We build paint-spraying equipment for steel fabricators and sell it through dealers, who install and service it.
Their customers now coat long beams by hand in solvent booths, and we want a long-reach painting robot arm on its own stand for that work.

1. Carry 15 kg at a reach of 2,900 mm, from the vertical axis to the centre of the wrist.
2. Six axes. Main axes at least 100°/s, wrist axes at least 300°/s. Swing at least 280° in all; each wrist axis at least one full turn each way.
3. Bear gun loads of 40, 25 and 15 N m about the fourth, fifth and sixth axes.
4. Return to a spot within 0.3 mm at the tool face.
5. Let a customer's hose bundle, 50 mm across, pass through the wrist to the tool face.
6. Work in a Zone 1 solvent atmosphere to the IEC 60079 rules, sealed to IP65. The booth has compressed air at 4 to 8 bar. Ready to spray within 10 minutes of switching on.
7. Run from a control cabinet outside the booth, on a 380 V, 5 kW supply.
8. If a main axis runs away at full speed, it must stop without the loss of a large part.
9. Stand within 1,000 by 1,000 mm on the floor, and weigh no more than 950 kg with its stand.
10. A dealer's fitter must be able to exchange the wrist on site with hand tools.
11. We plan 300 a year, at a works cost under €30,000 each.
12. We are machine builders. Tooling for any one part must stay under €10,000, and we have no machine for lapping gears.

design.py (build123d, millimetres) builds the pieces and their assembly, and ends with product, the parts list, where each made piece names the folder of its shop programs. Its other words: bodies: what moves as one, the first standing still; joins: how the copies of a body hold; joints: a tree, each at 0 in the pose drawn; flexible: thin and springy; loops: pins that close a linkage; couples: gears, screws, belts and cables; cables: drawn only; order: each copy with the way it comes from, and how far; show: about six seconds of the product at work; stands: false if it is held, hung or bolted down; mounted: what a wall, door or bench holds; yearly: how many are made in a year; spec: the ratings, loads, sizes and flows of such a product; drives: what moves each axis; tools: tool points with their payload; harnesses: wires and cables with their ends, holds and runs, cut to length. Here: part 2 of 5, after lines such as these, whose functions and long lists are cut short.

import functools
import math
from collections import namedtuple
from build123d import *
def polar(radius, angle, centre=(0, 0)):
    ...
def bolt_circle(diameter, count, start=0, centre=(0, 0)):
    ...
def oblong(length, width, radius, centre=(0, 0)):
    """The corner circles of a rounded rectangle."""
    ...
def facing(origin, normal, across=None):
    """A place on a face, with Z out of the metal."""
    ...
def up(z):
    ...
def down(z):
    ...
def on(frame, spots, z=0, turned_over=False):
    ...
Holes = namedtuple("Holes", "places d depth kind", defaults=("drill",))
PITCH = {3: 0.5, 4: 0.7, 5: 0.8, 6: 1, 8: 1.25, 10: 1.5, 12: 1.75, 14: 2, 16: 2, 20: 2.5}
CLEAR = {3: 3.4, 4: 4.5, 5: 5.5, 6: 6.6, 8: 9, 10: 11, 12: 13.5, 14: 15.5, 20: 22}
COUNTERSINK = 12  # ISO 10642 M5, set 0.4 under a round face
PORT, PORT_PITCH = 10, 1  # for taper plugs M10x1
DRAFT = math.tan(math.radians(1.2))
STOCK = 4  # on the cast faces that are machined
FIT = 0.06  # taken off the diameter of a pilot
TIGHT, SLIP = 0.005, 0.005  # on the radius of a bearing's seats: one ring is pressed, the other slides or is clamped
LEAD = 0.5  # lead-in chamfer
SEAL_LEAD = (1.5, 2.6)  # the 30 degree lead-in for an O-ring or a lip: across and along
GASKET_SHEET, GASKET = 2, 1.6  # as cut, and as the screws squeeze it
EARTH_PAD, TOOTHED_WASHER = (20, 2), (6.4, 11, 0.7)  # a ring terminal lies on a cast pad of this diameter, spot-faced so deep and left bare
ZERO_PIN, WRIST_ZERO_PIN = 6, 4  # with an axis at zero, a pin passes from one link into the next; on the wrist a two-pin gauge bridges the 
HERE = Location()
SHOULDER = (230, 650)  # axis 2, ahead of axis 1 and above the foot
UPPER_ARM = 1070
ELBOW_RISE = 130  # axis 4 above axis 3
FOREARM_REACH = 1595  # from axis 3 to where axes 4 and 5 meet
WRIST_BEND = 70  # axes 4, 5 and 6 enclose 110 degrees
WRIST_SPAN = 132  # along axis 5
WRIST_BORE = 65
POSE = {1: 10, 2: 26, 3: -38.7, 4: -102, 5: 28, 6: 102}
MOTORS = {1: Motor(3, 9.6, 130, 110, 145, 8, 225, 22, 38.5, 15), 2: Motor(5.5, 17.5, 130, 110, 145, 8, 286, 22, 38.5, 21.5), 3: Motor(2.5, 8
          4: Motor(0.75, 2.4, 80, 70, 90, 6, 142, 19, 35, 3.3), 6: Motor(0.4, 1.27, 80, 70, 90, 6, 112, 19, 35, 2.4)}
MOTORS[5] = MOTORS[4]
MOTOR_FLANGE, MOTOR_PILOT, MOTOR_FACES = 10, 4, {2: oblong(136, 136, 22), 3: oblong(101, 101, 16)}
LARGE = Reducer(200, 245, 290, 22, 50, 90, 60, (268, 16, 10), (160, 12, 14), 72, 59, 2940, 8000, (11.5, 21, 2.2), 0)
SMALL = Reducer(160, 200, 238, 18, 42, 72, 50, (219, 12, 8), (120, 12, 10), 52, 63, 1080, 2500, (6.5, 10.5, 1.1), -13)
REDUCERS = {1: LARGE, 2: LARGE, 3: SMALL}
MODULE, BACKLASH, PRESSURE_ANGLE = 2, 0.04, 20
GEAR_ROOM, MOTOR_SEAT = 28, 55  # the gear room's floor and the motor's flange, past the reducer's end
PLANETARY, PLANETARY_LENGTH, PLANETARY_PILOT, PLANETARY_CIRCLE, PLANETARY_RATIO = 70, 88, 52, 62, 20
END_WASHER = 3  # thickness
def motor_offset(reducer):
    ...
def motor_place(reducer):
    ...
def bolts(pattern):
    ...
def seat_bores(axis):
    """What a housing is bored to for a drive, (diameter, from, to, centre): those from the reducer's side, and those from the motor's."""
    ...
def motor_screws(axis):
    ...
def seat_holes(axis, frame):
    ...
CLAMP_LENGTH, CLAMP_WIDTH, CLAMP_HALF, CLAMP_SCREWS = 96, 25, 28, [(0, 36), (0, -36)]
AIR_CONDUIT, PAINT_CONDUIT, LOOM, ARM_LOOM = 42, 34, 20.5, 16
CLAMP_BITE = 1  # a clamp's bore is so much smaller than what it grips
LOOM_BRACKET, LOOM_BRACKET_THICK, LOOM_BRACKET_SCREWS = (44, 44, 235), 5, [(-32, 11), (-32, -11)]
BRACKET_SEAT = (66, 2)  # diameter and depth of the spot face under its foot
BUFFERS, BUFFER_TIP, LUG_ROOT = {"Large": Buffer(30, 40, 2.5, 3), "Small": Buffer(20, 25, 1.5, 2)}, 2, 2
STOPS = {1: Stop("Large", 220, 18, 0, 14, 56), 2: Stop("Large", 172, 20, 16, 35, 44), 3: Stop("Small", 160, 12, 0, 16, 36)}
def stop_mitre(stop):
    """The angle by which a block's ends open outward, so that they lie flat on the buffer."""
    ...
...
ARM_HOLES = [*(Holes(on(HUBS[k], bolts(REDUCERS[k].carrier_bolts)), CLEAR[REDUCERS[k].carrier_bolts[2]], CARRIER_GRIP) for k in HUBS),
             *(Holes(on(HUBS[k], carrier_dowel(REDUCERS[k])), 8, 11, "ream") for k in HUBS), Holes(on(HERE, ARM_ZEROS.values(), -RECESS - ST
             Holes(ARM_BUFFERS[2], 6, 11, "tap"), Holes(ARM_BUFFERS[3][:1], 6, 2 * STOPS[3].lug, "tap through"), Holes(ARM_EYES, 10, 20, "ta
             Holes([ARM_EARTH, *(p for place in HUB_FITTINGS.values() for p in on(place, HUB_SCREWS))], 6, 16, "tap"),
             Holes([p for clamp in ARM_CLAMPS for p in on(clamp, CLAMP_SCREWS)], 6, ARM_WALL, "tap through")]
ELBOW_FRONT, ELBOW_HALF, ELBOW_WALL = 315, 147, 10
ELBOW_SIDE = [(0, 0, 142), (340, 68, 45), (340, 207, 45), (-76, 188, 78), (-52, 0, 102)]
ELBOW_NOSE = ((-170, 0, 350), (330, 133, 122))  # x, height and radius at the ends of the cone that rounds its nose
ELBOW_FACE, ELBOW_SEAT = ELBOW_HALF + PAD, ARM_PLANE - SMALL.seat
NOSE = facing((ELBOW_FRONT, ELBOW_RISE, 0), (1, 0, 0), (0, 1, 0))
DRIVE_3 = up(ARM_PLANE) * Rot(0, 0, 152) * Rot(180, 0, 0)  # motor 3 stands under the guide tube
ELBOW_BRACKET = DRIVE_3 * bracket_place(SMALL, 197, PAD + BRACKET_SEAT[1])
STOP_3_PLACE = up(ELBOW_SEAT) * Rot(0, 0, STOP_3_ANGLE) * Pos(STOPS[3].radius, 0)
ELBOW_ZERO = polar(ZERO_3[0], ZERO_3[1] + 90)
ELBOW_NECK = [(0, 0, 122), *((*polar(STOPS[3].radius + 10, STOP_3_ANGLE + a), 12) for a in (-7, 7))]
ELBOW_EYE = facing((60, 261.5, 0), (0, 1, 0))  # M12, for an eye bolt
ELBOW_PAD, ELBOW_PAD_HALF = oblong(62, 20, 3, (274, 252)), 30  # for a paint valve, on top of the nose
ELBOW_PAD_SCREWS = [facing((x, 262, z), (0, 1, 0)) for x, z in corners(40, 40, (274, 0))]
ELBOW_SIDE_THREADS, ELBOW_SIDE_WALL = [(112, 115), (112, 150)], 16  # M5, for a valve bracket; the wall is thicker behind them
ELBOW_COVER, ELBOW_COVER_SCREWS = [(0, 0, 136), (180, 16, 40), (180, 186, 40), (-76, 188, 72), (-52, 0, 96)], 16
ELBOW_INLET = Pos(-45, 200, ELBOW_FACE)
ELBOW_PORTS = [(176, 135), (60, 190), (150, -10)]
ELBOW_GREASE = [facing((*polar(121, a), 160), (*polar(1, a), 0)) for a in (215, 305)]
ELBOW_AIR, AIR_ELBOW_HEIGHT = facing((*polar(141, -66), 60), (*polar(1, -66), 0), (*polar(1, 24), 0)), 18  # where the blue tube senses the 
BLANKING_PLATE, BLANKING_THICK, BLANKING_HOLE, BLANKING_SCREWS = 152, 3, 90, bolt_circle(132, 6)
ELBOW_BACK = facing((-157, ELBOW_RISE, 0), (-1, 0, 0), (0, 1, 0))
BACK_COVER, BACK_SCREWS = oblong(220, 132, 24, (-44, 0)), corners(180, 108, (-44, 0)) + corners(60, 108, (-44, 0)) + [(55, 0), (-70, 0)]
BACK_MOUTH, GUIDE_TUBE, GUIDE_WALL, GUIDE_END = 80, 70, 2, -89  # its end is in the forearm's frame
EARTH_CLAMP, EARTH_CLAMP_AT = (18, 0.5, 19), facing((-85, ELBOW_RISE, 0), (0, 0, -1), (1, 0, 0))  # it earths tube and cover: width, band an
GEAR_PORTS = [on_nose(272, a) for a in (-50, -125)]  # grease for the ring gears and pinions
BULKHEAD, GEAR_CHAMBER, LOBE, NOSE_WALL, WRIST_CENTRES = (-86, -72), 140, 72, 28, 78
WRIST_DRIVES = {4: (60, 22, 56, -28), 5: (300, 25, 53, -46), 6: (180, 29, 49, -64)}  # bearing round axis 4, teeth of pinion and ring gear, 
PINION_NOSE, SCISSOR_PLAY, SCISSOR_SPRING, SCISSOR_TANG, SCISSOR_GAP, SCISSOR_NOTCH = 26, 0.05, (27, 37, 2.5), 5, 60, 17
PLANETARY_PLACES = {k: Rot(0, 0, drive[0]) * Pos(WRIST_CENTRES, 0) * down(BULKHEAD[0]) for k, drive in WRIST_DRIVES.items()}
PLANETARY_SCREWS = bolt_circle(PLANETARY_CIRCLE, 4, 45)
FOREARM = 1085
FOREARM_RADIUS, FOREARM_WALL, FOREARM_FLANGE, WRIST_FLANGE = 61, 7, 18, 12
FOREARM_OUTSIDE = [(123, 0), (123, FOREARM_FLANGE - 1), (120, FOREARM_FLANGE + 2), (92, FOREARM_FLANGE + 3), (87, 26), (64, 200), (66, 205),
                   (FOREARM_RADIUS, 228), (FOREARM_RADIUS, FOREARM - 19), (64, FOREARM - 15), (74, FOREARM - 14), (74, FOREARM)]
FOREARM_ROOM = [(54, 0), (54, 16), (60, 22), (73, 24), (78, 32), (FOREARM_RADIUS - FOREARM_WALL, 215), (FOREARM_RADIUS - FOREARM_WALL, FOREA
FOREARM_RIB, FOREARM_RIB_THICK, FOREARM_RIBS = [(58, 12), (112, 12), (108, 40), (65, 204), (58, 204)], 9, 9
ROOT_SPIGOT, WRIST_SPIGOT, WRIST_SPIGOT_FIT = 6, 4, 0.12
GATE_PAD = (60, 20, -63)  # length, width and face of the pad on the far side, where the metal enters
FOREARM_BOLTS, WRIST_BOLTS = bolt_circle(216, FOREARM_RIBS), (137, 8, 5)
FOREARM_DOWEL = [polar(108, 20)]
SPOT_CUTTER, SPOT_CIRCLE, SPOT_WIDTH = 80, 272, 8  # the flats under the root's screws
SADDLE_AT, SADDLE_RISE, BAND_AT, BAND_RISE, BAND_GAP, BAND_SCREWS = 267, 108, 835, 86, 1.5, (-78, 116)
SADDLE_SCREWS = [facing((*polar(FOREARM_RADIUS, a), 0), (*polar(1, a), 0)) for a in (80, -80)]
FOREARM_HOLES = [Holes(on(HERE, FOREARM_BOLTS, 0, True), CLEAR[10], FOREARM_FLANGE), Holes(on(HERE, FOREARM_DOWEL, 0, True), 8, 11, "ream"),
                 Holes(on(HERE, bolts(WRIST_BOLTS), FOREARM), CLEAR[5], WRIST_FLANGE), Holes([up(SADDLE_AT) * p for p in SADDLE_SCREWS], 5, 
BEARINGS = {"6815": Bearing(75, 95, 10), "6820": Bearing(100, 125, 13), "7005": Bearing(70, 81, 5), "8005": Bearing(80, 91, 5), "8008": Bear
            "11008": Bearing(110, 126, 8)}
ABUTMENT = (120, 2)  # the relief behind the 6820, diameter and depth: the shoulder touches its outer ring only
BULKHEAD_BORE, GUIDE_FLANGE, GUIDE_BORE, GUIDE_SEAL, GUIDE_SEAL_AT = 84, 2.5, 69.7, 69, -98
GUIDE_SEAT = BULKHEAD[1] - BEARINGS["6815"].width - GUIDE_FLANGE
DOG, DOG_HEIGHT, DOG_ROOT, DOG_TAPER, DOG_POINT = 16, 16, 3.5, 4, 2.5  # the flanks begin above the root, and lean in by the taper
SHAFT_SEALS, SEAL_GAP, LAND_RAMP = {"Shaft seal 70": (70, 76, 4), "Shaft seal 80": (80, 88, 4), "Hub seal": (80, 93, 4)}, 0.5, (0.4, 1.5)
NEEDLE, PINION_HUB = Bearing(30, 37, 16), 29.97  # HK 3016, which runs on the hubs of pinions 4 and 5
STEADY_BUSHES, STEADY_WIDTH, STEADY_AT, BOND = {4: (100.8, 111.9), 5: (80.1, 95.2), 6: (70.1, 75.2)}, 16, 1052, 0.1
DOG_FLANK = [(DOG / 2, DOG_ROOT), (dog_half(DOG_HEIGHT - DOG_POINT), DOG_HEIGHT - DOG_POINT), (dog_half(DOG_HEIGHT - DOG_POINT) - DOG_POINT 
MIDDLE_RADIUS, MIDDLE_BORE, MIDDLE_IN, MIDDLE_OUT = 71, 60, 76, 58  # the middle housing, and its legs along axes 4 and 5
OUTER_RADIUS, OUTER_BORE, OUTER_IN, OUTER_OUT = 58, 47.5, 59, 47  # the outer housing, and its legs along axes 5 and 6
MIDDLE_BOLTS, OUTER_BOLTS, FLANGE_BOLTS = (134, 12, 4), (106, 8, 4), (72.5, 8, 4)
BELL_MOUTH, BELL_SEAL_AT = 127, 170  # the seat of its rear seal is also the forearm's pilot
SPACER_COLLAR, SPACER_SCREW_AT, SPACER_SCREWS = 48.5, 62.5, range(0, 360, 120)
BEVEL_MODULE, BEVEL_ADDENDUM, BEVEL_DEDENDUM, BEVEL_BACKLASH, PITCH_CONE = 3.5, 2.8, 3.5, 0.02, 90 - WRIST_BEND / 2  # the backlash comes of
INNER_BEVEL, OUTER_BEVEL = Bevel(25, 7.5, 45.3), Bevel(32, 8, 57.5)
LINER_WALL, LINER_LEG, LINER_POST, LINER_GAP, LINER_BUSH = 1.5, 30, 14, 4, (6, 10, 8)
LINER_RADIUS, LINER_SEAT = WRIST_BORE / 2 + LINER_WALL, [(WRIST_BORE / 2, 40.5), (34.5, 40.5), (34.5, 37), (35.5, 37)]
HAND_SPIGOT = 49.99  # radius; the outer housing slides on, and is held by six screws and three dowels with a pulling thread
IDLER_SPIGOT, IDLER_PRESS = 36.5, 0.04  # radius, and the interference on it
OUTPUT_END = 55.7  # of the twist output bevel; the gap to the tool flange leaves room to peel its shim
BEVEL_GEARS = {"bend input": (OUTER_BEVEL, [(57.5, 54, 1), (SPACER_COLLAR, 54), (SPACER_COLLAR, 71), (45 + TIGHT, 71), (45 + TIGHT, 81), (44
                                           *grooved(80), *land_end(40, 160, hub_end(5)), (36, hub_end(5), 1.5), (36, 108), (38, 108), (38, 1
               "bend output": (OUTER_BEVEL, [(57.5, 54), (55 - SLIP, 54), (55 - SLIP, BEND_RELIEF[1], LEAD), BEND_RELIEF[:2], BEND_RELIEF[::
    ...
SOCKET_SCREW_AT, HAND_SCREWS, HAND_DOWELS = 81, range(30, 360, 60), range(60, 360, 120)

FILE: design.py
# The radii that are ground on hardened gears
GROUND_SEATS = ({r for size in BEARINGS.values() for r in (size.bore / 2 + TIGHT, size.bore / 2 - SLIP, size.outside / 2 - TIGHT, size.outside / 2 + SLIP)}
                | {HAND_SPIGOT, LINER_RADIUS, IDLER_SPIGOT, IDLER_SPIGOT + IDLER_PRESS, PINION_HUB / 2, (PINION_NOSE - FIT) / 2})


def radial(radius, z, angles):
    return [facing((*polar(radius, a), z), (*polar(1, a), 0)) for a in angles]


BEVEL_HOLES = {"bend output": [Holes(radial(50, SOCKET_SCREW_AT, HAND_SCREWS), 5, 6, "tap through"), Holes(radial(50, SOCKET_SCREW_AT, HAND_DOWELS), 6, 6, "ream")],
               "bend input": [Holes(radial(SPACER_COLLAR, SPACER_SCREW_AT, SPACER_SCREWS), CLEAR[5], 9, "sunk")],
               "twist output": [Holes(on(HERE, bolts(FLANGE_BOLTS), OUTPUT_END), 4, 8, "tap")]}
TWIST_SPACER_HOLES, IDLER_SLEEVE_HOLES = [Holes(radial(40.5, SPACER_SCREW_AT, SPACER_SCREWS), 5, 6, "tap through")], [Holes(radial(45, SOCKET_SCREW_AT, HAND_DOWELS), 6, 6, "ream")]
RING_GAP = 0.2  # a clamp ring or the tool flange bears on its bearing, and stays at least so far off the piece that it is screwed to
BEND_RING = [(63 + FIT / 2, MIDDLE_OUT + RING_GAP, 0.3), (MIDDLE_RADIUS, MIDDLE_OUT + RING_GAP, 0.3), (MIDDLE_RADIUS, 70.5, 0.3), (62.5, 70.5, LEAD), (62.5, 65.5), (60, 65.5), (60, 62), (63 + FIT / 2, 62)]
TWIST_RING = [(48 + FIT / 2, OUTER_OUT + RING_GAP, 0.3), (OUTER_RADIUS, OUTER_OUT + RING_GAP, 0.3), (OUTER_RADIUS, 58, 1), (48, 58, LEAD), (48, 53), (45.8, 53), (45.8, 51), (48 + FIT / 2, 51)]
BEND_RING_HOLES, TWIST_RING_HOLES = [Holes(on(HERE, bolts(MIDDLE_BOLTS), 70.5), CLEAR[4], 13)], [Holes(on(HERE, bolts(OUTER_BOLTS), 58), CLEAR[4], 11)]
MIDDLE_LEGS, OUTER_LEGS = (Rot(180, 0, 0), Rot(0, WRIST_BEND, 0)), (Rot(180, 0, 0), Rot(0, -WRIST_BEND, 0))
MIDDLE_BORES, OUTER_BORES = ([(124, MIDDLE_IN, 71)], [(126 - 2 * TIGHT, MIDDLE_OUT, 54)]), ([(100, OUTER_IN, WRIST_SPAN - 93)], [(96 - 2 * TIGHT, OUTER_OUT, 43), (91.6, 43, 34)])
OUTER_LIP = (43.5, 36)
MIDDLE_CROWN, OUTER_CROWN = Rot(0, -PITCH_CONE, 0), Rot(0, PITCH_CONE, 0)  # Z out through the back of each bend
MIDDLE_PORTS, OUTER_PORTS = ([crown * Rot(a, 0, 0) * up(r) for a in (50, -50)] for crown, r in ((MIDDLE_CROWN, MIDDLE_RADIUS), (OUTER_CROWN, OUTER_RADIUS)))  # grease in and out
MIDDLE_HOLES = [*(Holes(on(leg, bolts(MIDDLE_BOLTS), z), 4, depth, "tap") for leg, z, depth in zip(MIDDLE_LEGS, (MIDDLE_IN, MIDDLE_OUT), (12.5, 11))),
                Holes([MIDDLE_CROWN * up(MIDDLE_RADIUS)], LINER_BUSH[0], 12, "ream"), Holes(MIDDLE_PORTS, PORT, 12, "port"),
                Holes([leg * radial(MIDDLE_RADIUS, z - 8, [180])[0] for leg, z in zip(MIDDLE_LEGS, (MIDDLE_IN, MIDDLE_OUT))], WRIST_ZERO_PIN, 5, "ream")]
OUTER_HOLES = [Holes(on(OUTER_LEGS[1], bolts(OUTER_BOLTS), OUTER_OUT), 4, 10, "tap"), Holes(radial(OUTER_RADIUS, SOCKET_SCREW_AT - WRIST_SPAN, HAND_SCREWS), CLEAR[5], 9, "sunk"),
               Holes(radial(OUTER_RADIUS, SOCKET_SCREW_AT - WRIST_SPAN, HAND_DOWELS), 6, 9, "ream"), Holes([OUTER_CROWN * up(OUTER_RADIUS)], LINER_BUSH[0], 12, "ream"), Holes(OUTER_PORTS, PORT, 12, "port"),
               Holes([leg * radial(OUTER_RADIUS, z - 8, [0])[0] for leg, z in zip(OUTER_LEGS, (OUTER_IN, OUTER_OUT))], WRIST_ZERO_PIN, 5, "ream")]
TOOL_FACE, TOOL_PILOT, TOOL_SCREWS, TOOL_DOWEL = 72, 82, [polar(48, a) for a in (60, 105, 150, 210, 255, 300)], [(-48, 0)]
TOOL_LAND = 43  # the radius on which the twist seal runs
TOOL_FLANGE = [(40 + FIT / 2, 51, 0.3), (TOOL_LAND - 0.6, 51), (TOOL_LAND, 52.3), (TOOL_LAND, 63), (55, 63, LEAD), (55, TOOL_FACE, LEAD), (TOOL_PILOT / 2, TOOL_FACE, LEAD), (TOOL_PILOT / 2, 65),
               (WRIST_BORE / 2, 65), (WRIST_BORE / 2, 56 + RING_GAP), (40 + FIT / 2, 56 + RING_GAP)]
TOOL_FLANGE_HOLES = [Holes(on(HERE, bolts(FLANGE_BOLTS), 65), CLEAR[4], 9), Holes(on(HERE, TOOL_SCREWS, TOOL_FACE), 6, 9, "tap through"), Holes(on(HERE, TOOL_DOWEL, TOOL_FACE), 6, 9, "ream"),
                     Holes(radial(55, 67.5, [0]), WRIST_ZERO_PIN, 5, "ream")]

# ---- Gun boom: Z along axis 6, X toward the work
GUN_FLANGE = [(20, TOOL_FACE - 2.5, LEAD), (TOOL_PILOT / 2 - FIT, TOOL_FACE - 2.5, LEAD), (TOOL_PILOT / 2 - FIT, TOOL_FACE), (55, TOOL_FACE, LEAD), (55, TOOL_FACE + 8, LEAD), (20, TOOL_FACE + 8, LEAD)]
GUN_FLANGE_HOLES = [Holes(on(HERE, TOOL_SCREWS, TOOL_FACE + 8), CLEAR[6], 8), Holes(on(HERE, TOOL_DOWEL, TOOL_FACE + 8), 6.2, 8)]
BOOM_DROP, BOOM_KNEE, BOOM, BOOM_WALL, BOOM_SOCKET, BOOM_ENDS = 118, 60, 40, 8, 80, (52, 445)
BOOM_OUTLET = (32, 30)  # on the far side of the socket, for hoses that come through the wrist: diameter, and distance from axis 6
BOOM_UNITS = {"valve": 190, "regulator": 312, "gun": 395}
BOOM_SCREWS = {name: [facing((x + dx, -BOOM / 2, 0), (0, -1, 0)) for dx in (-14, 14)] for name, x in BOOM_UNITS.items()}
BOOM_HOLES = [Holes([p for pair in BOOM_SCREWS.values() for p in pair], CLEAR[6], BOOM)]
HOSE_TAB, HOSE_TAB_THICK, HOSE_TAB_HOLE, GUN_EARTH = (108, -56), 5, 32.5, (44, -22)
NOZZLE = Pos(0, 46) * Rot(0, 25, 0) * up(80)

# ---- Tapped holes of the bought units
ROTOR_THREAD, OUTPUT_THREAD = Holes([down(-MOTORS[1].shaft_length)], 8, 19, "tap"), Holes([down(-36)], 5, 14, "tap")
PLANETARY_THREADS = [Holes(on(HERE, PLANETARY_SCREWS, 0, True), 5, 9, "flat"), Holes(on(HERE, motor_screws(4), PLANETARY_LENGTH), 6, 13, "tap")]
PULL_THREAD = Holes([HERE], 4, 6, "tap")
EARTH_CLAMP_THREAD = Holes([up(GUIDE_TUBE / 2 + EARTH_CLAMP[2])], 6, 14.5, "flat")
MOUNT_THREADS = Holes([facing((x, BOOM / 2, 0), (0, -1, 0)) for x in (-14, 14)], 6, 13, "tap")
WRIST_SEALS = {"Roll seal": (142, 154, 6), "Bend seal": (116, 125, 5), "Twist seal": (2 * TOOL_LAND, 96, 5), "Bell seal": (118, BELL_MOUTH, 4), **SHAFT_SEALS}

# ---- Where the links stand
BASE = up(PEDESTAL_HEIGHT)
SWING = BASE * Rot(0, 0, POSE[1])
NECK_FRAME = SWING * up(BASE_HEIGHT)
TURRET = SWING * Rot(90, 0, 0)
ARM = TURRET * Pos(*SHOULDER, ARM_PLANE) * Rot(0, 0, 90 - POSE[2])
ELBOW = ARM * Pos(UPPER_ARM, 0, -ARM_PLANE) * Rot(0, 0, POSE[3] - 90)
FORE = ELBOW * NOSE
ROOT = FORE * up(FOREARM_REACH - ELBOW_FRONT)
WRIST_4 = ROOT * Rot(0, 0, POSE[4])
LEG_5 = WRIST_4 * MIDDLE_LEGS[1]
WRIST_5 = LEG_5 * Rot(0, 0, POSE[5])
KNUCKLE = WRIST_5 * up(WRIST_SPAN)
LEG_6 = KNUCKLE * OUTER_LEGS[1]
WRIST_6 = LEG_6 * Rot(0, 0, POSE[6])
GUN = WRIST_6 * up(BOOM_DROP)
BACKWARD = Rot(180, 0, 0)
# Each bevel gear stands half a tooth from its mate
IDLER_TURN = POSE[6] + 180 / INNER_BEVEL.teeth
TUBE_TURNS = {4: POSE[4], 5: POSE[4] + POSE[5] + 180 / OUTER_BEVEL.teeth, 6: POSE[4] + POSE[5] + IDLER_TURN + 180 / INNER_BEVEL.teeth}


# ======== Features that many pieces share

def outline(circles, inset=0, z=0):
    """A belt laid anticlockwise round circles (x, y, radius); a negative radius is a hollow."""
    rounds = [((x, y), r - inset) for x, y, r in circles]
    if len(rounds) == 1:
        return Wire.make_circle(rounds[0][1], Plane((*rounds[0][0], z)))
    pairs = list(zip(rounds, rounds[1:] + rounds[:1]))
    normals = [math.degrees(math.atan2(b[1] - a[1], b[0] - a[0]) - math.acos((ra - rb) / math.dist(a, b))) for (a, ra), (b, rb) in pairs]
    edges = []
    for k, ((a, ra), (b, rb)) in enumerate(pairs):
        sweep_angle = (normals[k] - normals[k - 1]) % 360 - (360 if ra < 0 else 0)
        edges.append(Edge.make_three_point_arc(*((*polar(ra, normals[k - 1] + sweep_angle * t, a), z) for t in (0, 0.5, 1))))
        edges.append(Edge.make_line((*polar(ra, normals[k], a), z), (*polar(rb, normals[k], b), z)))
    return Wire(edges)


def prism(circles, z0, z1, inset=0):
    return Solid.extrude(Face(outline(circles, inset, z0)), (0, 0, z1 - z0))


def drafted(circles, z0, z1, parting, inset=0):
    """A block that is widest at the parting."""
    return Solid.make_loft([outline(circles, inset + abs(z - parting) * DRAFT, z) for z in sorted({z0, z1, min(max(parting, z0), z1)})], ruled=True)


def chamfered(profile):
    """The corners of a closed profile; (r, z, c) is a corner that is broken by c."""
    points = []
    for k, (r, z, *size) in enumerate(profile):
        for other in (profile[k - 1], profile[(k + 1) % len(profile)]) if size else ():
            t = size[0] / math.dist((r, z), other[:2])
            points.append((r + (other[0] - r) * t, z + (other[1] - z) * t))
        if not size:
            points.append((r, z))
    return points


def half_section(profile):
    """The sketch of a closed profile (radius, z)."""
    return Face(Wire.make_polygon([(r, 0, z) for r, z in chamfered(profile)]))


def revolved(profile):
    return Solid.revolve(half_section(profile), 360, Axis.Z)


def rod(diameter, z0, z1, centre=(0, 0)):
    return Solid.make_cylinder(diameter / 2, z1 - z0, Plane((*centre, z0)))


def ring(bore, outside, z0, z1):
    return revolved([(bore / 2, z0), (outside / 2, z0), (outside / 2, z1), (bore / 2, z1)])


def block(x0, x1, y0, y1, z0, z1):
    return Solid.make_box(x1 - x0, y1 - y0, z1 - z0, Plane((x0, y0, z0)))


def sharp_edges(part, least=25):
    """The edges at which faces meet at more than the least angle."""
    beside = {}
    for face in part.faces():
        for edge in face.edges():
            beside.setdefault(edge, []).append(face.normal_at(edge @ 0.5))
    return [edge for edge, normals in beside.items() if len(normals) == 2 and normals[0].get_angle(normals[1]) > least]


def knee(radius, leg_in, leg_out, bend):
    """Two round legs that meet in a ball: one comes up along Z, the other leaves at the bend toward X."""
    mitre = Plane((0, 0, 0), z_dir=(math.sin(math.radians(bend / 2)), 0, math.cos(math.radians(bend / 2))))
    seam = Rot(0, 0, 0 if bend > 0 else 180)
    half = Face(Wire([Edge.make_line((0, 0, -leg_in), (radius, 0, -leg_in)), Edge.make_line((radius, 0, -leg_in), (radius, 0, 0)),
                      Edge.make_circle(radius, Plane.XZ, 0, 90), Edge.make_line((0, 0, radius), (0, 0, -leg_in))]))
    first = (seam * Solid.revolve(half, 360, Axis.Z)).split(mitre, Keep.BOTTOM)
    second = first.split(Plane.XY.offset(-leg_out), Keep.TOP) if leg_out < leg_in else first
    return first.fuse(second.mirror(mitre))


def hexagon(flats, z0, z1):
    return Solid.extrude(Face(Wire.make_polygon([(x, y, z0) for x, y in bolt_circle(flats / math.cos(math.pi / 6), 6)])), (0, 0, z1 - z0))


def along_edge(circles, count):
    """Screws at even steps round a cover."""
    path = outline(circles, COVER_EDGE)
    return [(round((p := path @ (k / count)).X, 1), round(p.Y, 1)) for k in range(count)]


def hole_profile(holes):
    r, depth, point = holes.d / 2, holes.depth, math.tan(math.radians(31))
    if holes.kind == "tap":
        core, drilled = r - PITCH[holes.d] / 2, depth + 3 * PITCH[holes.d]
        return [(0, 1), (r, 1), (r, -depth), (core, -depth), (core, -drilled), (0, -drilled - core * point)]
    if holes.kind == "sunk":
        return [(0, 1), (COUNTERSINK / 2 + 1, 1), (r, r - COUNTERSINK / 2), (r, -depth), (0, -depth - r * point)]
    return [(0, 1), (r, 1), (r, -depth), (0, -depth - r * point * (holes.kind != "flat"))]


def drill(*tables):
    """Takes the holes out of the piece in hand."""
    if tables:
        add([place * revolved(hole_profile(holes)) for holes in tables for place in holes.places], mode=Mode.SUBTRACT, clean=False)


def bore(frame, diameter, mouth, floor, centre=(0, 0), lead=(LEAD, LEAD)):
    """Takes a bore with a lead-in out of the piece in hand."""
    r, way = diameter / 2, math.copysign(1, floor - mouth)
    add(frame * Pos(*centre) * revolved([(0, mouth), (r + lead[0], mouth), (r, mouth + way * lead[1]), (r, floor), (0, floor)]), mode=Mode.SUBTRACT, clean=False)


def half_tooth(radius, pitch_radius, module, backlash):
    """Half the angle, in radians, that an involute tooth takes up at a radius."""
    pressure = math.radians(PRESSURE_ANGLE)
    there = math.acos(min(pitch_radius * math.cos(pressure) / radius, 1))
    return (math.pi * module / 2 - backlash) / (2 * pitch_radius) + math.tan(pressure) - pressure - math.tan(there) + there


def tooth_gaps(teeth, z0, z1):
    """What a hob takes from a blank; a tooth stands on X."""
    pitch = MODULE * teeth / 2
    root, tip = pitch - 1.25 * MODULE, pitch + MODULE + 0.1
    start = max(root, pitch * math.cos(math.radians(PRESSURE_ANGLE)))
    spot = lambda r, side: (*polar(r, side * (180 / teeth - math.degrees(half_tooth(r, pitch, MODULE, BACKLASH)))), z0)
    edges = [Edge.make_line(spot(root, 1), spot(root, -1)), Edge.make_three_point_arc(spot(tip, 1), (tip + 0.5, 0, z0), spot(tip, -1))]
    for side in (1, -1):
        edges.append(Edge.make_three_point_arc(*(spot(r, side) for r in (start, pitch, tip))))
        if start > root:
            edges.append(Edge.make_line(spot(root, side), spot(start, side)))
    gap = Solid.extrude(Face(Wire(edges)), (0, 0, z1 - z0))
    return [Rot(0, 0, (k + 0.5) * 360 / teeth) * gap for k in range(teeth)]


def cone_distance(bevel):
    return BEVEL_MODULE * bevel.teeth / 2 / math.sin(math.radians(PITCH_CONE))


def on_cone(distance, height):
    """Radius and z of a point so far from the apex, and so high above the pitch cone."""
    sin, cos = math.sin(math.radians(PITCH_CONE)), math.cos(math.radians(PITCH_CONE))
    return distance * sin + height * cos, distance * cos - height * sin


def bevel_flank(bevel, height):
    """A point at the large end of one flank, beside the gap that lies on X."""
    back = cone_distance(bevel) * math.tan(math.radians(PITCH_CONE))
    radius, z = on_cone(cone_distance(bevel), height)
    angle = math.pi / bevel.teeth - half_tooth(back + height, back, BEVEL_MODULE, BEVEL_BACKLASH) / math.cos(math.radians(PITCH_CONE))
    return Vector(*polar(radius, math.degrees(angle)), z)


def bevel_blank(name):
    bevel, hub = BEVEL_GEARS[name]
    near = cone_distance(bevel) - bevel.face
    r, z = on_cone(near, BEVEL_ADDENDUM * near / cone_distance(bevel))
    return [(r, z), (bevel.rim, z * bevel.rim / r), *hub, (hub[-1][0], z + (r - hub[-1][0]) * math.tan(math.radians(PITCH_CONE)))]


def cut_dogs(end):
    """Leaves four tapered dogs standing on the end of the hub in hand."""
    root = end - DOG_HEIGHT
    corner = [(DOG / 2, 0), *DOG_FLANK, (60, DOG_HEIGHT + 1), (60, 0)]
    beside = Solid.extrude(Face(Wire.make_polygon([(x, 0, root + z) for x, z in corner])), (0, 60, 0))
    gap = beside & beside.mirror(Plane((0, 0, 0), z_dir=(1, -1, 0)))
    add([Rot(0, 0, a) * gap for a in range(0, 360, 90)], mode=Mode.SUBTRACT)


def earth_pad(place):
    return place * rod(EARTH_PAD[0], -12, EARTH_PAD[1])


def cut_bracket_seat(place):
    add(place * rod(BRACKET_SEAT[0], 0, 12, (-LOOM_BRACKET[0] / 2, 0)), mode=Mode.SUBTRACT)


def cut_keyway(key, z0, z1):
    add(block(0, key[1], -key[0] / 2, key[0] / 2, z0, z1), mode=Mode.SUBTRACT)


# ======== Holes and outlines that follow the covers

SIDE_SCREWS, TOP_SCREWS, ELBOW_SCREWS = along_edge(SIDE_COVER, SIDE_COVER_SCREWS), along_edge(TOP_COVER, TOP_COVER_SCREWS), along_edge(ELBOW_COVER, ELBOW_COVER_SCREWS)
COVER_BLANK = (50, 100)
TURRET_TOOLING = Holes(on(FLOOR_FACE, TOOLING_HOLES, FLOOR_LIP[1] - TURRET_FLOOR, True), 8, TURRET_SILL - FLOOR_LIP[1])
TURRET_HOLES = [*seat_holes(2, DRIVE_2), Holes(on(FLOOR_FACE, NECK_BOLTS, 0, True), 12, 24, "tap"), Holes(on(FLOOR_FACE, NECK_DOWELS, 0, True), 8, 11, "ream"),
                Holes(on(HERE, SIDE_SCREWS, -TURRET_FACE, True), 6, 11, "tap"), Holes(on(ROOF_FACE, TOP_SCREWS), 6, 11, "tap"), Holes(on(TURRET_OUTLET, FITTING_SCREWS), 4, 10, "tap"),
                Holes([p for stop in STOP_2_PLACES for p in on(stop, STOP_2_SCREWS)], 12, 22, "tap"), Holes([p for stop in STOP_2_PLACES for p in on(stop, STOP_2_DOWEL)], 20, 22, "ream"),
                Holes(on(TURRET_BRACKET, LOOM_BRACKET_SCREWS) + on(JUNCTION_AT, JUNCTION_SCREWS), 6, 13, "tap"), Holes(on(HERE, [polar(ZERO_2[0], ZERO_2[1] + 90, SHOULDER)], TURRET_HALF), ZERO_PIN, 10, "ream"),
                Holes(on(HERE, TURRET_PORTS, TURRET_HALF), PORT, TURRET_WALL, "port"), Holes(SHOULDER_PORTS, PORT, 29, "port")]
ELBOW_BACK_HOLES = Holes(on(ELBOW_BACK, BACK_SCREWS), 6, 20, "tap through")
ELBOW_HOLES = [*seat_holes(3, DRIVE_3), Holes(on(HERE, ELBOW_SCREWS, -ELBOW_FACE, True), 6, 11, "tap"), Holes(on(ELBOW_INLET, FITTING_SCREWS), 4, 8.2, "tap"),
               Holes(on(STOP_3_PLACE, STOP_3_SCREWS), 8, 21, "tap"), Holes(on(STOP_3_PLACE, STOP_3_DOWEL), 12, 30, "ream"), Holes(on(HERE, [ELBOW_ZERO], ELBOW_SEAT), ZERO_PIN, 12, "ream"),
               Holes(on(ELBOW_BRACKET, LOOM_BRACKET_SCREWS), 6, 13, "tap"), Holes([ELBOW_EYE], 12, 22, "tap"), Holes(ELBOW_PAD_SCREWS + on(HERE, ELBOW_SIDE_THREADS, ELBOW_HALF), 5, 10, "tap"),
               Holes(on(NOSE, FOREARM_BOLTS), 10, 19, "tap"), Holes(on(NOSE, FOREARM_DOWEL), 8, 10, "ream"),
               Holes([p for place in PLANETARY_PLACES.values() for p in on(NOSE * place, PLANETARY_SCREWS, BULKHEAD[0] - BULKHEAD[1], True)], CLEAR[5], BULKHEAD[1] - BULKHEAD[0]),
               Holes([ELBOW_AIR, *GEAR_PORTS], PORT, ELBOW_WALL + 3, "port"), Holes(on(HERE, ELBOW_PORTS, ELBOW_HALF), PORT, ELBOW_WALL + 1, "port"), Holes(ELBOW_GREASE, PORT, 23, "port"), ELBOW_BACK_HOLES]
CONNECTOR_HOLES = [Holes([p for at in SOCKETS.values() for p in on(Pos(*at), SOCKET_SCREWS, COVER_THICK)], 4, COVER_THICK, "tap through"),
                   Holes(on(HERE, [EARTH_STUD], COVER_THICK), 6, COVER_THICK, "tap through")]
ELBOW_COVER_HOLES = [Holes(on(Pos(*COVER_BLANK), BLANKING_SCREWS, COVER_THICK), 6, COVER_THICK, "tap through")]
ELBOW_STOP_HOLES = [Holes(on(HERE, STOP_3_SCREWS, STOP_3[1]), CLEAR[8], STOP_3[1]), Holes(on(HERE, STOP_3_DOWEL, STOP_3[1]), 12, STOP_3[1], "ream")]
CLAMP_HOLES = [Holes(on(HERE, CLAMP_SCREWS, 0, True), CLEAR[6], CLAMP_HALF)]
SADDLE_RIM, BAND_RIM, BAND_EAR = 10, 9, 16
SADDLE_HOLES = [Holes([p * up(SADDLE_RIM) for p in SADDLE_SCREWS], CLEAR[5], SADDLE_RIM + 1, "sunk"),
                Holes([facing((SADDLE_RISE, y, 0), (1, 0, 0)) for _, y in CLAMP_SCREWS], 6, 14, "tap")]
BAND_HOLES = [Holes([facing((x, BAND_EAR, 0), (0, 1, 0)) for x in BAND_SCREWS], CLEAR[6], BAND_EAR)]


# ======== Castings: each has a body and a room, as the foundry leaves them, and is then machined

def base_body():
    top = BASE_HEIGHT + RECESS + STOCK
    with BuildPart() as body:
        add(drafted(oblong(FOOT, FOOT, 40), -STOCK, FOOT_THICK, -STOCK))
        fillet(body.edges().group_by(Axis.Z)[-1], 5)
        revolve(half_section([(r, top if z > BASE_HEIGHT else z) for r, z in BASE_DRUM]))
        for pad in (oblong(142, STOP_1[1] + 6, 4, (-181, 0)), oblong(60, 26, 10, (ZERO_1[0][0] - 17, 0))):
            add(drafted(pad, BOX_HEIGHT - 10, top, BOX_HEIGHT - 10))
        with BuildPart() as buttress:
            add(Solid.make_loft([outline(oblong(length, width, 20), z=z) for z, length, width in BUTTRESS], ruled=True))
            fillet(buttress.edges().group_by(Axis.Z)[-1], 8)
            add([drafted(notch, NOTCH_FLOOR, BASE_HEIGHT, BASE_HEIGHT) for notch in BUTTRESS_NOTCHES], mode=Mode.SUBTRACT)
        for back, length, width, height in ((BOX_BACK - STOCK - 2, BOX_LENGTH, BOX_WIDTH, BOX_HEIGHT), (BOX_BACK + 30, 230, DUCT_WIDTH, BOX_HEIGHT - 4)):
            with BuildPart() as box:
                add(drafted(oblong(length, width, 12, (back + length / 2, 0)), -STOCK, height, -STOCK))
                fillet(box.edges().group_by(Axis.Z)[-1], 6)
    return body.part


def base_room():
    with BuildPart() as room:
        revolve(half_section(BASE_ROOM))
        add(BOX_FACE * prism(oblong(*BOX_MOUTH, 14), -BOX_LENGTH + 25, 60))
        add(BOX_FACE * prism(oblong(DUCT_WIDTH - 2 * BASE_WALL - 6, BOX_MOUTH[1], 14), -250, -LAND))
        add(Solid.make_loft([outline(oblong(length, width, 15), z=z) for z, length, width in BUTTRESS_ROOM], ruled=True))
        add([prism(notch, 0, BASE_HEIGHT, -BASE_WALL) for notch in BUTTRESS_NOTCHES], mode=Mode.SUBTRACT)
        add(earth_pad(BASE_EARTH), mode=Mode.SUBTRACT)
    return room.part

def make_base():
    with BuildPart() as base:
        add(base_body())
        add(base_room(), mode=Mode.SUBTRACT)
        add(block(BOX_BACK, FOOT, -FOOT, FOOT, 0, BASE_HEIGHT + RECESS), mode=Mode.INTERSECT)
        bore(HERE, LARGE.carrier, BASE_HEIGHT + RECESS, BASE_HEIGHT)
        bore(HERE, BOTTOM_PLATE + 4, 0, BOTTOM_SUNK)
        drill(*BASE_COUNTERBORES, *BASE_HOLES)
    return base.part


def gear_room(axis, print_length=60):
    """The cored gear room of a drive."""
    reducer = REDUCERS[axis]
    r, floor = reducer.case / 2 - STOCK, reducer.length + GEAR_ROOM - STOCK
    mouth = reducer.seat - STOCK
    return revolved([(0, mouth - print_length), (r - 3, mouth - print_length), (r, mouth), (r - 1, floor, 4), (0, floor)])


def bore_seat(axis, frame):
    (case, *others), motor_side = seat_bores(axis)
    bore(frame, *case, lead=SEAL_LEAD)
    for size in others + motor_side:
        bore(frame, *size)


def gear_case_body():
    (r0, z0), (r1, z1) = NECK[0], NECK[-1]
    with BuildPart() as body:
        revolve(half_section([(0, z0 - 10), (r0, z0 - 10), *NECK[1:-1], (r1, z1 + 10), (0, z1 + 10)]))
        add(Rot(90, 0, 0) * drafted(oblong(4 * r1, z1 - z0 + 12, 10, (0, (z0 + z1) / 2)), -r1 - 1, r1 + 1, 0), mode=Mode.INTERSECT)
        add(Rot(90, 0, 0) * drafted(NECK_LUG, -STOPS[1].lug, STOPS[1].lug, 0))
        sections = sorted({(side * y, length, height) for y, length, height in NECK_GUSSET for side in (1, -1)})
        add(Rot(90, 0, 0) * Solid.make_loft([outline(oblong(length, height, 5, (LUG_1[0] + length / 2, LUG_1[1])), z=y) for y, length, height in sections], ruled=True))
    return body.part


def make_gear_case():
    with BuildPart() as case:
        add(gear_case_body())
        add(rod(2 * FOOT, NECK[0][1], NECK[-1][1]), mode=Mode.INTERSECT)
        bore_seat(1, DRIVE_1)
        drill(*NECK_COUNTERBORES, *NECK_HOLES)
    return case.part


def turret_shell(inset=0):
    half = TURRET_HALF - inset
    with BuildPart() as shell:
        add(drafted(TURRET_SIDE, -TURRET_HALF - 10, TURRET_HALF + 10, 0, inset))
        add(Rot(-90, 0, 0) * prism([(TURRET_BACK + TURRET_HALF, 0, half), (500, 0, half)], 300, 900), mode=Mode.INTERSECT)
    return shell.part


def turret_body():
    with BuildPart() as body:
        add(turret_shell())
        for pad in ([(*SHOULDER, LARGE.flange / 2 + 2)], STOP_2_PAD):
            add(drafted(pad, TURRET_HALF - 2, TURRET_FACE + STOCK, TURRET_HALF - 2))
        add(drafted(SIDE_COVER, -TURRET_FACE - STOCK, 2 - TURRET_HALF, 2 - TURRET_HALF, -1))
        add(drafted(oblong(60, FITTING_FLANGE + 8, 5, (TURRET_BACK + 23, TURRET_OUTLET.position.Y)), -42, 42, 0))
    return body.part


def turret_room():
    motor, face = motor_offset(LARGE), LARGE.length + MOTOR_SEAT
    with BuildPart() as room:
        add(turret_shell(TURRET_WALL))
        add(block(-300, 500, TURRET_SILL, TURRET_LINTEL, -300, 300), mode=Mode.INTERSECT)
        add(DRIVE_2 * prism([(0, 0, 142), (motor + 42, -42, 28), (motor + 42, 42, 28)], LARGE.seat, face - PAD), mode=Mode.SUBTRACT)
        add(DRIVE_2 * prism(oblong(132, 132, 22, (motor, 0)), face - 10, face + PAD), mode=Mode.SUBTRACT)
        add(prism(STOP_2_PAD, TURRET_FACE - 36, TURRET_FACE), mode=Mode.SUBTRACT)
        add(drafted(SIDE_COVER, -TURRET_FACE - 60, -TURRET_HALF + 30, -TURRET_HALF + 30, LAND))
        add(ROOF_FACE * prism(TOP_COVER, -40, 50, LAND))
        add([FLOOR_FACE * rod(FLOOR_OPENING, 0, 50), TURRET_OUTLET * rod(FITTING_BORE, -30, 40)])
        add(FLOOR_FACE * rod(FLOOR_LIP[0], -50, FLOOR_LIP[1] - TURRET_FLOOR))
        add(FLOOR_FACE * DRIVE_1 * prism(oblong(140, 140, 22, (motor, 0)), -50, 50))
    return room.part


def make_turret():
    with BuildPart() as turret:
        add(turret_body())
        add(turret_room(), mode=Mode.SUBTRACT)
        add(block(TURRET_BACK - PAD, 500, TURRET_FLOOR, TURRET_ROOF, -TURRET_FACE, TURRET_FACE), mode=Mode.INTERSECT)
        add(DRIVE_2 * motor_place(LARGE) * prism(MOTOR_FACES[2], 0, 10), mode=Mode.SUBTRACT)
        bore_seat(2, DRIVE_2)
        cut_bracket_seat(TURRET_BRACKET)
        drill(TURRET_TOOLING, *TURRET_HOLES)
    return turret.part


def arm_shell(inset=0):
    arch = [(x, -200, z + inset) for x, z in ARM_ARCH]
    top = [(x, -200, ARM_OUTER - inset) for x in (ARM_ARCH[-1][0], ARM_ARCH[0][0])]
    side = Face(Wire([Edge.make_three_point_arc(*arch), *Wire.make_polygon([arch[-1], *top, arch[0]], close=False).edges()]))
    with BuildPart() as shell:
        add(drafted(ARM_SIDE, -20, ARM_OUTER + 20, ARM_PARTING, inset))
        extrude(side, 400, dir=(0, 1, 0), mode=Mode.INTERSECT)
        fillet(sharp_edges(shell.part), 6 if inset else 13)
    return shell.part


def upper_arm_body():
    with BuildPart() as body:
        add(arm_shell())
        for axis, boss in ARM_BOSSES.items():
            add(drafted(boss, -RECESS - STOCK, ARM_PARTING + PAD, ARM_PARTING))
            add(drafted(lug_outline(STOPS[axis], LUGS[axis]), LUG_ENDS[axis], 0, 0, -PAD))
    return body.part


def upper_arm_room():
    with BuildPart() as room:
        add(arm_shell(ARM_WALL))
        for pocket in ARM_POCKETS:
            add(drafted(pocket, ARM_OUTER - 25, ARM_OUTER + 50, ARM_OUTER))
        for axis, hub in HUBS.items():
            add(hub * revolved([(0, -ARM_FLOOR), (HUB_FLOORS[axis], -ARM_FLOOR, 3), (HUB_FLOORS[axis] + 2, -60), (0, -60)]))
        split(bisect_by=Plane.XY.offset(ARM_FLOOR))
        add([earth_pad(ARM_EARTH), *(eye * rod(26, -31, 0) for eye in ARM_EYES)], mode=Mode.SUBTRACT)
    return room.part


def make_upper_arm():
    with BuildPart() as arm:
        add(upper_arm_body())
        add(upper_arm_room(), mode=Mode.SUBTRACT)
        for axis, hub in HUBS.items():
            lug = lug_outline(STOPS[axis], LUGS[axis])
            beside = (prism(lug, LUG_ENDS[axis] - 1, -RECESS - STOCK, -6) - prism(lug, LUG_ENDS[axis] - 1, 0)).solid()
            add(beside.fillet(LUG_ROOT, beside.faces().sort_by(Axis.Z)[-1].inner_wires()[0].edges()), mode=Mode.SUBTRACT)
            add([hub * rod(HUB_FACES[axis], RECESS, 20), HUB_FITTINGS[axis] * rod(HUB_FLANGE + 4, 0, 10)], mode=Mode.SUBTRACT)
            bore(hub, REDUCERS[axis].carrier, RECESS, 0)
            bore(hub, HUB_HOLE, 0, -ARM_FLOOR - 1)
        drill(*ARM_COUNTERBORES, *ARM_HOLES)
    return arm.part


def elbow_shell(inset=0):
    with BuildPart() as shell:
        add(drafted(ELBOW_SIDE, inset - ELBOW_HALF, ELBOW_HALF - inset, 0, inset))
        fillet(sharp_edges(shell.part), 20 - inset)
        nose = [Wire.make_circle(r - 1.2 * inset, Plane((x, y, 0), x_dir=(0, -1, 0), z_dir=(1, 0, 0))) for x, y, r in ELBOW_NOSE]
        add(Solid.make_loft(nose, ruled=True), mode=Mode.INTERSECT)
    return shell.part


def trefoil(z0, z1, inset=0):
    """The room of the ring gears and their pinions."""
    return [NOSE * rod(d - 2 * inset, z0, z1, at) for d, at in ((GEAR_CHAMBER, (0, 0)), *((LOBE, polar(WRIST_CENTRES, drive[0])) for drive in WRIST_DRIVES.values()))]


def elbow_housing_body():
    with BuildPart() as body:
        add(elbow_shell())
        add(drafted(ELBOW_NECK, ELBOW_HALF - 9, ELBOW_SEAT + STOCK, ELBOW_HALF - 9))
        add(drafted([(*tuple(ELBOW_INLET.position)[:2], FITTING_FLANGE / 2 + 1)], ELBOW_HALF - 9, ELBOW_FACE + STOCK, ELBOW_HALF - 9))
        add(drafted(ELBOW_COVER, -ELBOW_FACE - STOCK, -100, -100, -1))
        add(drafted([(0, 0, 30), (*ELBOW_ZERO, 10)], 100, ELBOW_SEAT + STOCK, 100))
        add(drafted(ELBOW_PAD, -ELBOW_PAD_HALF, ELBOW_PAD_HALF, 0))
        add(drafted(oblong(30, 226, 2, (ELBOW_BACK.position.X + 10, ELBOW_RISE - 44)), -68, 68, 0))
    return body.part


def elbow_housing_room():
    motor, face = DRIVE_3 * motor_place(SMALL), SMALL.length + MOTOR_SEAT
    with BuildPart() as room:
        add(elbow_shell(ELBOW_WALL))
        add([NOSE * rod(600, z0, z1) for z0, z1 in ((BULKHEAD[0] - 2, BULKHEAD[1] + PAD), (-NOSE_WALL, 100))], mode=Mode.SUBTRACT)
        add(DRIVE_3 * rod(224, SMALL.seat, face - PAD), mode=Mode.SUBTRACT)
        add(prism([(*at, 9) for at in ELBOW_SIDE_THREADS], ELBOW_HALF - ELBOW_SIDE_WALL, ELBOW_HALF), mode=Mode.SUBTRACT)
        add([motor * prism(oblong(112, 112, 24), SMALL.seat - face, -PAD), motor * prism(oblong(99, 99, 16), -10, PAD), ELBOW_EYE * rod(28, -35, 0)], mode=Mode.SUBTRACT)
        add(block(-200, ELBOW_FRONT + BULKHEAD[0], -200, 300, -200, -ELBOW_FACE + 19), mode=Mode.SUBTRACT)
        add(drafted(ELBOW_COVER, -ELBOW_FACE - 50, -ELBOW_FACE + 35, -ELBOW_FACE + 35, LAND - 3))
        add(ELBOW_BACK * rod(BACK_MOUTH, -40, 50))
        add(trefoil(-NOSE_WALL - 10, 50, PAD))
        add([NOSE * rod(d - 2 * STOCK, BULKHEAD[0] - 10, BULKHEAD[1] + 10, at) for d, at in ((BULKHEAD_BORE, (0, 0)), *((PLANETARY_PILOT, polar(WRIST_CENTRES, drive[0])) for drive in WRIST_DRIVES.values()))])
    return room.part


def make_elbow_housing():
    with BuildPart() as housing:
        add(elbow_housing_body())
        add(elbow_housing_room(), mode=Mode.SUBTRACT)
        add(block(ELBOW_BACK.position.X, ELBOW_FRONT, -300, 400, -ELBOW_FACE, ELBOW_SEAT), mode=Mode.INTERSECT)
        add(DRIVE_3 * motor_place(SMALL) * prism(MOTOR_FACES[3], 0, 10), mode=Mode.SUBTRACT)
        add(ELBOW_INLET * rod(FITTING_FLANGE + 6, 0, 10), mode=Mode.SUBTRACT)
        bore_seat(3, DRIVE_3)
        cut_bracket_seat(ELBOW_BRACKET)
        bore(ELBOW_INLET, FITTING_BORE, 0, -16)
        add(trefoil(BULKHEAD[1], 1), mode=Mode.SUBTRACT)
        bore(NOSE, BEARINGS["6815"].outside - 2 * TIGHT, BULKHEAD[1], GUIDE_SEAT)
        add(NOSE * rod(BULKHEAD_BORE, BULKHEAD[0] - 4, 0), mode=Mode.SUBTRACT)
        for place in PLANETARY_PLACES.values():
            add([NOSE * place * rod(PLANETARY_PILOT, -20, 1), NOSE * place * rod(PLANETARY + 4, 0, SPOT_WIDTH)], mode=Mode.SUBTRACT)
        drill(*ELBOW_HOLES)
    return housing.part


def forearm_body():
    (r0, _), (r1, _), root, end = FOREARM_OUTSIDE[0], FOREARM_OUTSIDE[-1], -ROOT_SPIGOT - STOCK - 1, FOREARM + WRIST_SPIGOT + STOCK
    with BuildPart() as body:
        revolve(half_section([(0, -20), (r0, -20), *FOREARM_OUTSIDE[1:-1], (r1, FOREARM + 20), (0, FOREARM + 20)]))
        add(Rot(0, -90, 0) * drafted(oblong(end - root, 4 * r0, 10, ((root + end) / 2, 0)), -r0 - 1, r0 + 1, 0), mode=Mode.INTERSECT)
        add(Rot(0, -90, 0) * drafted(oblong(GATE_PAD[0], 20, 3, (FOREARM / 2, GATE_PAD[2] + 10 - PAD)), -GATE_PAD[1] / 2, GATE_PAD[1] / 2, 0))
        rib = Solid.extrude(Pos(0, -FOREARM_RIB_THICK / 2) * half_section(FOREARM_RIB), (0, FOREARM_RIB_THICK, 0))
        with PolarLocations(0, FOREARM_RIBS, 180 / FOREARM_RIBS):
            add(rib)
    return body.part


def forearm_room():
    return revolved([(0, -90), (FOREARM_ROOM[0][0], -90), *FOREARM_ROOM[1:-1], (FOREARM_ROOM[-1][0], FOREARM + 90), (0, FOREARM + 90)])


def make_forearm():
    root, end, seat = GEAR_CHAMBER / 2 - FIT / 2, (BELL_MOUTH - WRIST_SPIGOT_FIT) / 2, FOREARM - WRIST_FLANGE
    with BuildPart() as forearm:
        add(forearm_body())
        add(forearm_room(), mode=Mode.SUBTRACT)
        revolve(half_section([(0, -ROOT_SPIGOT), (root, -ROOT_SPIGOT, LEAD), (root, 0), (150, 0), (150, FOREARM), (end, FOREARM), (end, FOREARM + WRIST_SPIGOT, LEAD), (0, FOREARM + WRIST_SPIGOT)]), mode=Mode.INTERSECT)
        bore(HERE, BEARINGS["6820"].outside - 2 * TIGHT, -ROOT_SPIGOT, BEARINGS["6820"].width - ROOT_SPIGOT)
        add(rod(ABUTMENT[0], 0, BEARINGS["6820"].width - ROOT_SPIGOT + ABUTMENT[1]), mode=Mode.SUBTRACT)
        bore(HERE, STEADY_BUSHES[4][1] + BOND, FOREARM + WRIST_SPIGOT, STEADY_AT)
        add([rod(SPOT_CUTTER, FOREARM_FLANGE, FOREARM_FLANGE + SPOT_WIDTH, at) for at in bolt_circle(SPOT_CIRCLE, FOREARM_RIBS)], mode=Mode.SUBTRACT)
        add(ring(2 * FOREARM_RADIUS + 3, 200, seat - SPOT_WIDTH, seat), mode=Mode.SUBTRACT)
        add(block(-50, 50, -100, GATE_PAD[2], FOREARM / 2 - 50, FOREARM / 2 + 50), mode=Mode.SUBTRACT)
        drill(*FOREARM_HOLES)
    return forearm.part


def middle_housing_room(past=1):
    return knee(MIDDLE_BORE, MIDDLE_IN + past, MIDDLE_OUT + past, WRIST_BEND)


def make_middle_housing():
    with BuildPart() as housing:
        add(knee(MIDDLE_RADIUS, MIDDLE_IN, MIDDLE_OUT, WRIST_BEND))
        add(middle_housing_room(), mode=Mode.SUBTRACT)
        for leg, bores in zip(MIDDLE_LEGS, MIDDLE_BORES):
            for size in bores:
                bore(leg, *size)
        drill(*MIDDLE_HOLES)
    return housing.part


def outer_housing_room(past=1):
    with BuildPart() as room:
        add(knee(OUTER_BORE, OUTER_IN + past, OUTER_LIP[1], -WRIST_BEND))
        add(OUTER_LEGS[1] * rod(2 * OUTER_LIP[0], OUTER_LIP[1] - 1, OUTER_OUT + past))
    return room.part


def make_outer_housing():
    with BuildPart() as housing:
        add(knee(OUTER_RADIUS, OUTER_IN, OUTER_OUT, -WRIST_BEND))
        add(outer_housing_room(), mode=Mode.SUBTRACT)
        for leg, bores in zip(OUTER_LEGS, OUTER_BORES):
            for size in bores:
                bore(leg, *size)
        drill(*OUTER_HOLES)
    return housing.part


# ======== Pedestal

def box_tube(width, height, length):
    """A length of hollow section along X."""
    with BuildPart() as tube:
        with BuildSketch(Plane.YZ):
            RectangleRounded(width, height, TUBE_CORNER)
            RectangleRounded(width - 2 * TUBE_WALL, height - 2 * TUBE_WALL, TUBE_CORNER - TUBE_WALL, mode=Mode.SUBTRACT)
        extrude(amount=length / 2, both=True)
        if height == RAIL:
            drill(*RAIL_VENT)
    return tube.part


def make_leg():
    return box_tube(LEG, LEG, LEG_LENGTH)


def make_long_rail():
    return box_tube(LEG, RAIL, PEDESTAL[0] - 2 * LEG)


def make_short_rail():
    return box_tube(LEG, RAIL, PEDESTAL[1] - 2 * LEG)


# ======== Plates and gaskets: outline, thickness, round cuts (diameter, centres), window and drilled holes

Plate = namedtuple("Plate", "outline thickness cuts window holes", defaults=((), None, ()))
SHRUNK = lambda circles, by: [(x, y, r - by) for x, y, r in circles]
PLATES = {
    "pedestal top": Plate(oblong(*PEDESTAL, 10, PEDESTAL_CENTRE), PEDESTAL_TOP, [(HATCH, [(0, 0)])], holes=[h._replace(places=[up(PEDESTAL_TOP) * p for p in h.places]) for h in PEDESTAL_HOLES]),
    "floor plate": Plate(oblong(FLOOR_PLATE, FLOOR_PLATE, 10), FLOOR_PLATE_THICK, [(CLEAR[20], ANCHORS), (VENT, [(-FLOOR_PLATE_OUT, -FLOOR_PLATE_OUT)])]),
    "bottom plate": Plate([(0, 0, BOTTOM_PLATE / 2)], BOTTOM_THICK, [(CLEAR[6], BOTTOM_SCREWS)]),
    "tray": Plate([(0, 0, TRAY / 2)], TRAY_THICK, [(TRAY_WINDOW, [(0, 0)])], holes=TRAY_HOLES),
    "end washer 30": Plate([(0, 0, 14.8)], END_WASHER, [(CLEAR[8], [(0, 0)])]),  # set in liquid gasket, it shuts the input gear's keyway
    "end washer 32": Plate([(0, 0, 16)], END_WASHER, [(CLEAR[5], [(0, 0)])]),
    "bottom gasket": Plate([(0, 0, BOTTOM_PLATE / 2)], GASKET_SHEET, [(CLEAR[6], BOTTOM_SCREWS)], [(0, 0, BOTTOM_PLATE / 2 - LAND)]),
    "connector plate": Plate(oblong(*CONNECTOR_PLATE, 10), COVER_THICK, [(CLEAR[6], CONNECTOR_SCREWS), (SOCKET_HOLE, list(SOCKETS.values())), (AIR_HOLE, [*AIR_PORTS.values(), PURGE_SOCKET]),
                                                                         (BATTERY[0] + 0.5, [BATTERY_AT])], holes=CONNECTOR_HOLES),
    "connector gasket": Plate(oblong(*CONNECTOR_PLATE, 10), GASKET_SHEET, [(CLEAR[6], CONNECTOR_SCREWS)], oblong(*BOX_MOUTH, 14)),
    "side cover": Plate(SIDE_COVER, COVER_THICK, [(CLEAR[6], SIDE_SCREWS), (RELIEF_VALVE[0] + 0.5, [RELIEF_AT])]),
    "side gasket": Plate(SIDE_COVER, GASKET_SHEET, [(CLEAR[6], SIDE_SCREWS)], SHRUNK(SIDE_COVER, LAND)),
    "top cover": Plate(TOP_COVER, COVER_THICK, [(CLEAR[6], TOP_SCREWS)]),
    "top gasket": Plate(TOP_COVER, GASKET_SHEET, [(CLEAR[6], TOP_SCREWS)], SHRUNK(TOP_COVER, LAND)),
    "elbow cover": Plate(ELBOW_COVER, COVER_THICK, [(CLEAR[6], ELBOW_SCREWS), (BLANKING_HOLE, [COVER_BLANK])], holes=ELBOW_COVER_HOLES),
    "elbow gasket": Plate(ELBOW_COVER, GASKET_SHEET, [(CLEAR[6], ELBOW_SCREWS)], SHRUNK(ELBOW_COVER, LAND - 3)),
    "blanking plate": Plate([(0, 0, BLANKING_PLATE / 2)], BLANKING_THICK, [(CLEAR[6], BLANKING_SCREWS)]),
    "blanking gasket": Plate([(0, 0, BLANKING_PLATE / 2)], GASKET_SHEET, [(CLEAR[6], BLANKING_SCREWS), (BLANKING_HOLE, [(0, 0)])]),
    "back cover": Plate(BACK_COVER, COVER_THICK, [(CLEAR[6], BACK_SCREWS), (GUIDE_TUBE + 0.3, [(0, 0)])]),
    "back gasket": Plate(BACK_COVER, GASKET_SHEET, [(CLEAR[6], BACK_SCREWS), (BACK_MOUTH, [(0, 0)])]),
    "rating plate": Plate(oblong(*RATING_PLATE[:2], 3), RATING_PLATE[2]),
    "loom grommet": Plate([(0, 0, GROMMET / 2)], GROMMET_THICK, [(ARM_LOOM - CLAMP_BITE, [(0, 0)]), GROMMET_VENTS]),
    "hose tab": Plate(oblong(82, 2 * (-HOSE_TAB[1] - BOOM / 2), 6, (14, 0)), HOSE_TAB_THICK, [(HOSE_TAB_HOLE, [(0, 0)]), (CLEAR[6], [GUN_EARTH])]),
}


def make_plate(name):
    size = PLATES[name]
    with BuildPart() as plate:
        with BuildSketch():
            add(Face(outline(size.outline)))
            if size.window:
                add(Face(outline(size.window)), mode=Mode.SUBTRACT)
            for diameter, centres in size.cuts:
                with Locations(*centres):
                    Circle(diameter / 2, mode=Mode.SUBTRACT)
        extrude(amount=size.thickness)
        drill(*size.holes)
    return plate.part

def make_angle(name):
    (foot, width, height), t = ANGLES[name].size, LOOM_BRACKET_THICK
    with BuildPart() as bracket:
        with BuildSketch(Plane.XZ) as angle:
            Polygon((-foot, 0), (0, 0), (0, height), (-t, height), (-t, t), (-foot, t), align=None)
            fillet(angle.vertices().sort_by_distance((0, 0))[0], 2 * t)
            fillet(angle.vertices().sort_by_distance((-t, t))[0], t)
        extrude(amount=width / 2, both=True)
        drill(Holes(on(HERE, ANGLES[name].screws, t), CLEAR[6], t), *(Holes(on(UPRIGHT, centres), d, t, "flat") for d, centres in ANGLES[name].cuts), *ANGLES[name].holes)
    return bracket.part


# ======== Stops and clamps

def stop_block(stop, width, height, holes):
    with BuildPart() as piece:
        with BuildSketch():
            Polygon(*wedge(-width / 2, width / 2, stop.block, stop_mitre(stop)), align=None)
        extrude(amount=height)
        drill(*holes)
    return piece.part


def swing_post():
    return wedge(*STOP_1_POST[:2], STOPS[1].block, stop_mitre(STOPS[1]))


def make_swing_stop():
    with BuildPart() as stop:
        with BuildSketch():
            with Locations(*STOP_1_DOWEL):
                Rectangle(*STOP_1[:2])
        extrude(amount=STOP_1[2])
        with BuildSketch():
            Polygon(*swing_post(), align=None)
        extrude(amount=STOP_1_POST[2])
        drill(*SWING_STOP_HOLES)
    return stop.part


def make_shoulder_stop():
    return stop_block(STOPS[2], *STOP_2, SHOULDER_STOP_HOLES)


def make_elbow_stop():
    return stop_block(STOPS[3], *STOP_3, ELBOW_STOP_HOLES)


def make_crush_tube(size):
    return turned(crush_profile(size))


def make_clamp(diameter):
    """One half; what it grips lies along X."""
    with BuildPart() as half:
        Box(CLAMP_WIDTH, CLAMP_LENGTH, CLAMP_HALF, align=(Align.CENTER, Align.CENTER, Align.MIN))
        fillet(half.edges().filter_by(Axis.X).group_by(Axis.Z)[-1], 5)
        Cylinder((diameter - CLAMP_BITE) / 2, CLAMP_WIDTH, rotation=(0, 90, 0), mode=Mode.SUBTRACT)
        drill(*CLAMP_HOLES)
    return half.part


def make_hose_saddle():
    with BuildPart() as saddle:
        with BuildSketch():
            Circle(FOREARM_RADIUS + SADDLE_RIM)
            Rectangle(SADDLE_RISE, CLAMP_LENGTH, align=(Align.MIN, Align.CENTER))
            fillet([v for v in vertices() if 0 < v.X < FOREARM_RADIUS], 8)
            Circle(FOREARM_RADIUS, mode=Mode.SUBTRACT)
            with Locations((SADDLE_RISE, 0)):
                Circle((PAINT_CONDUIT - CLAMP_BITE) / 2, mode=Mode.SUBTRACT)
            Rectangle(200, 200, align=(Align.MAX, Align.CENTER), mode=Mode.SUBTRACT)
        extrude(amount=CLAMP_WIDTH / 2, both=True)
        drill(*SADDLE_HOLES)
    return saddle.part
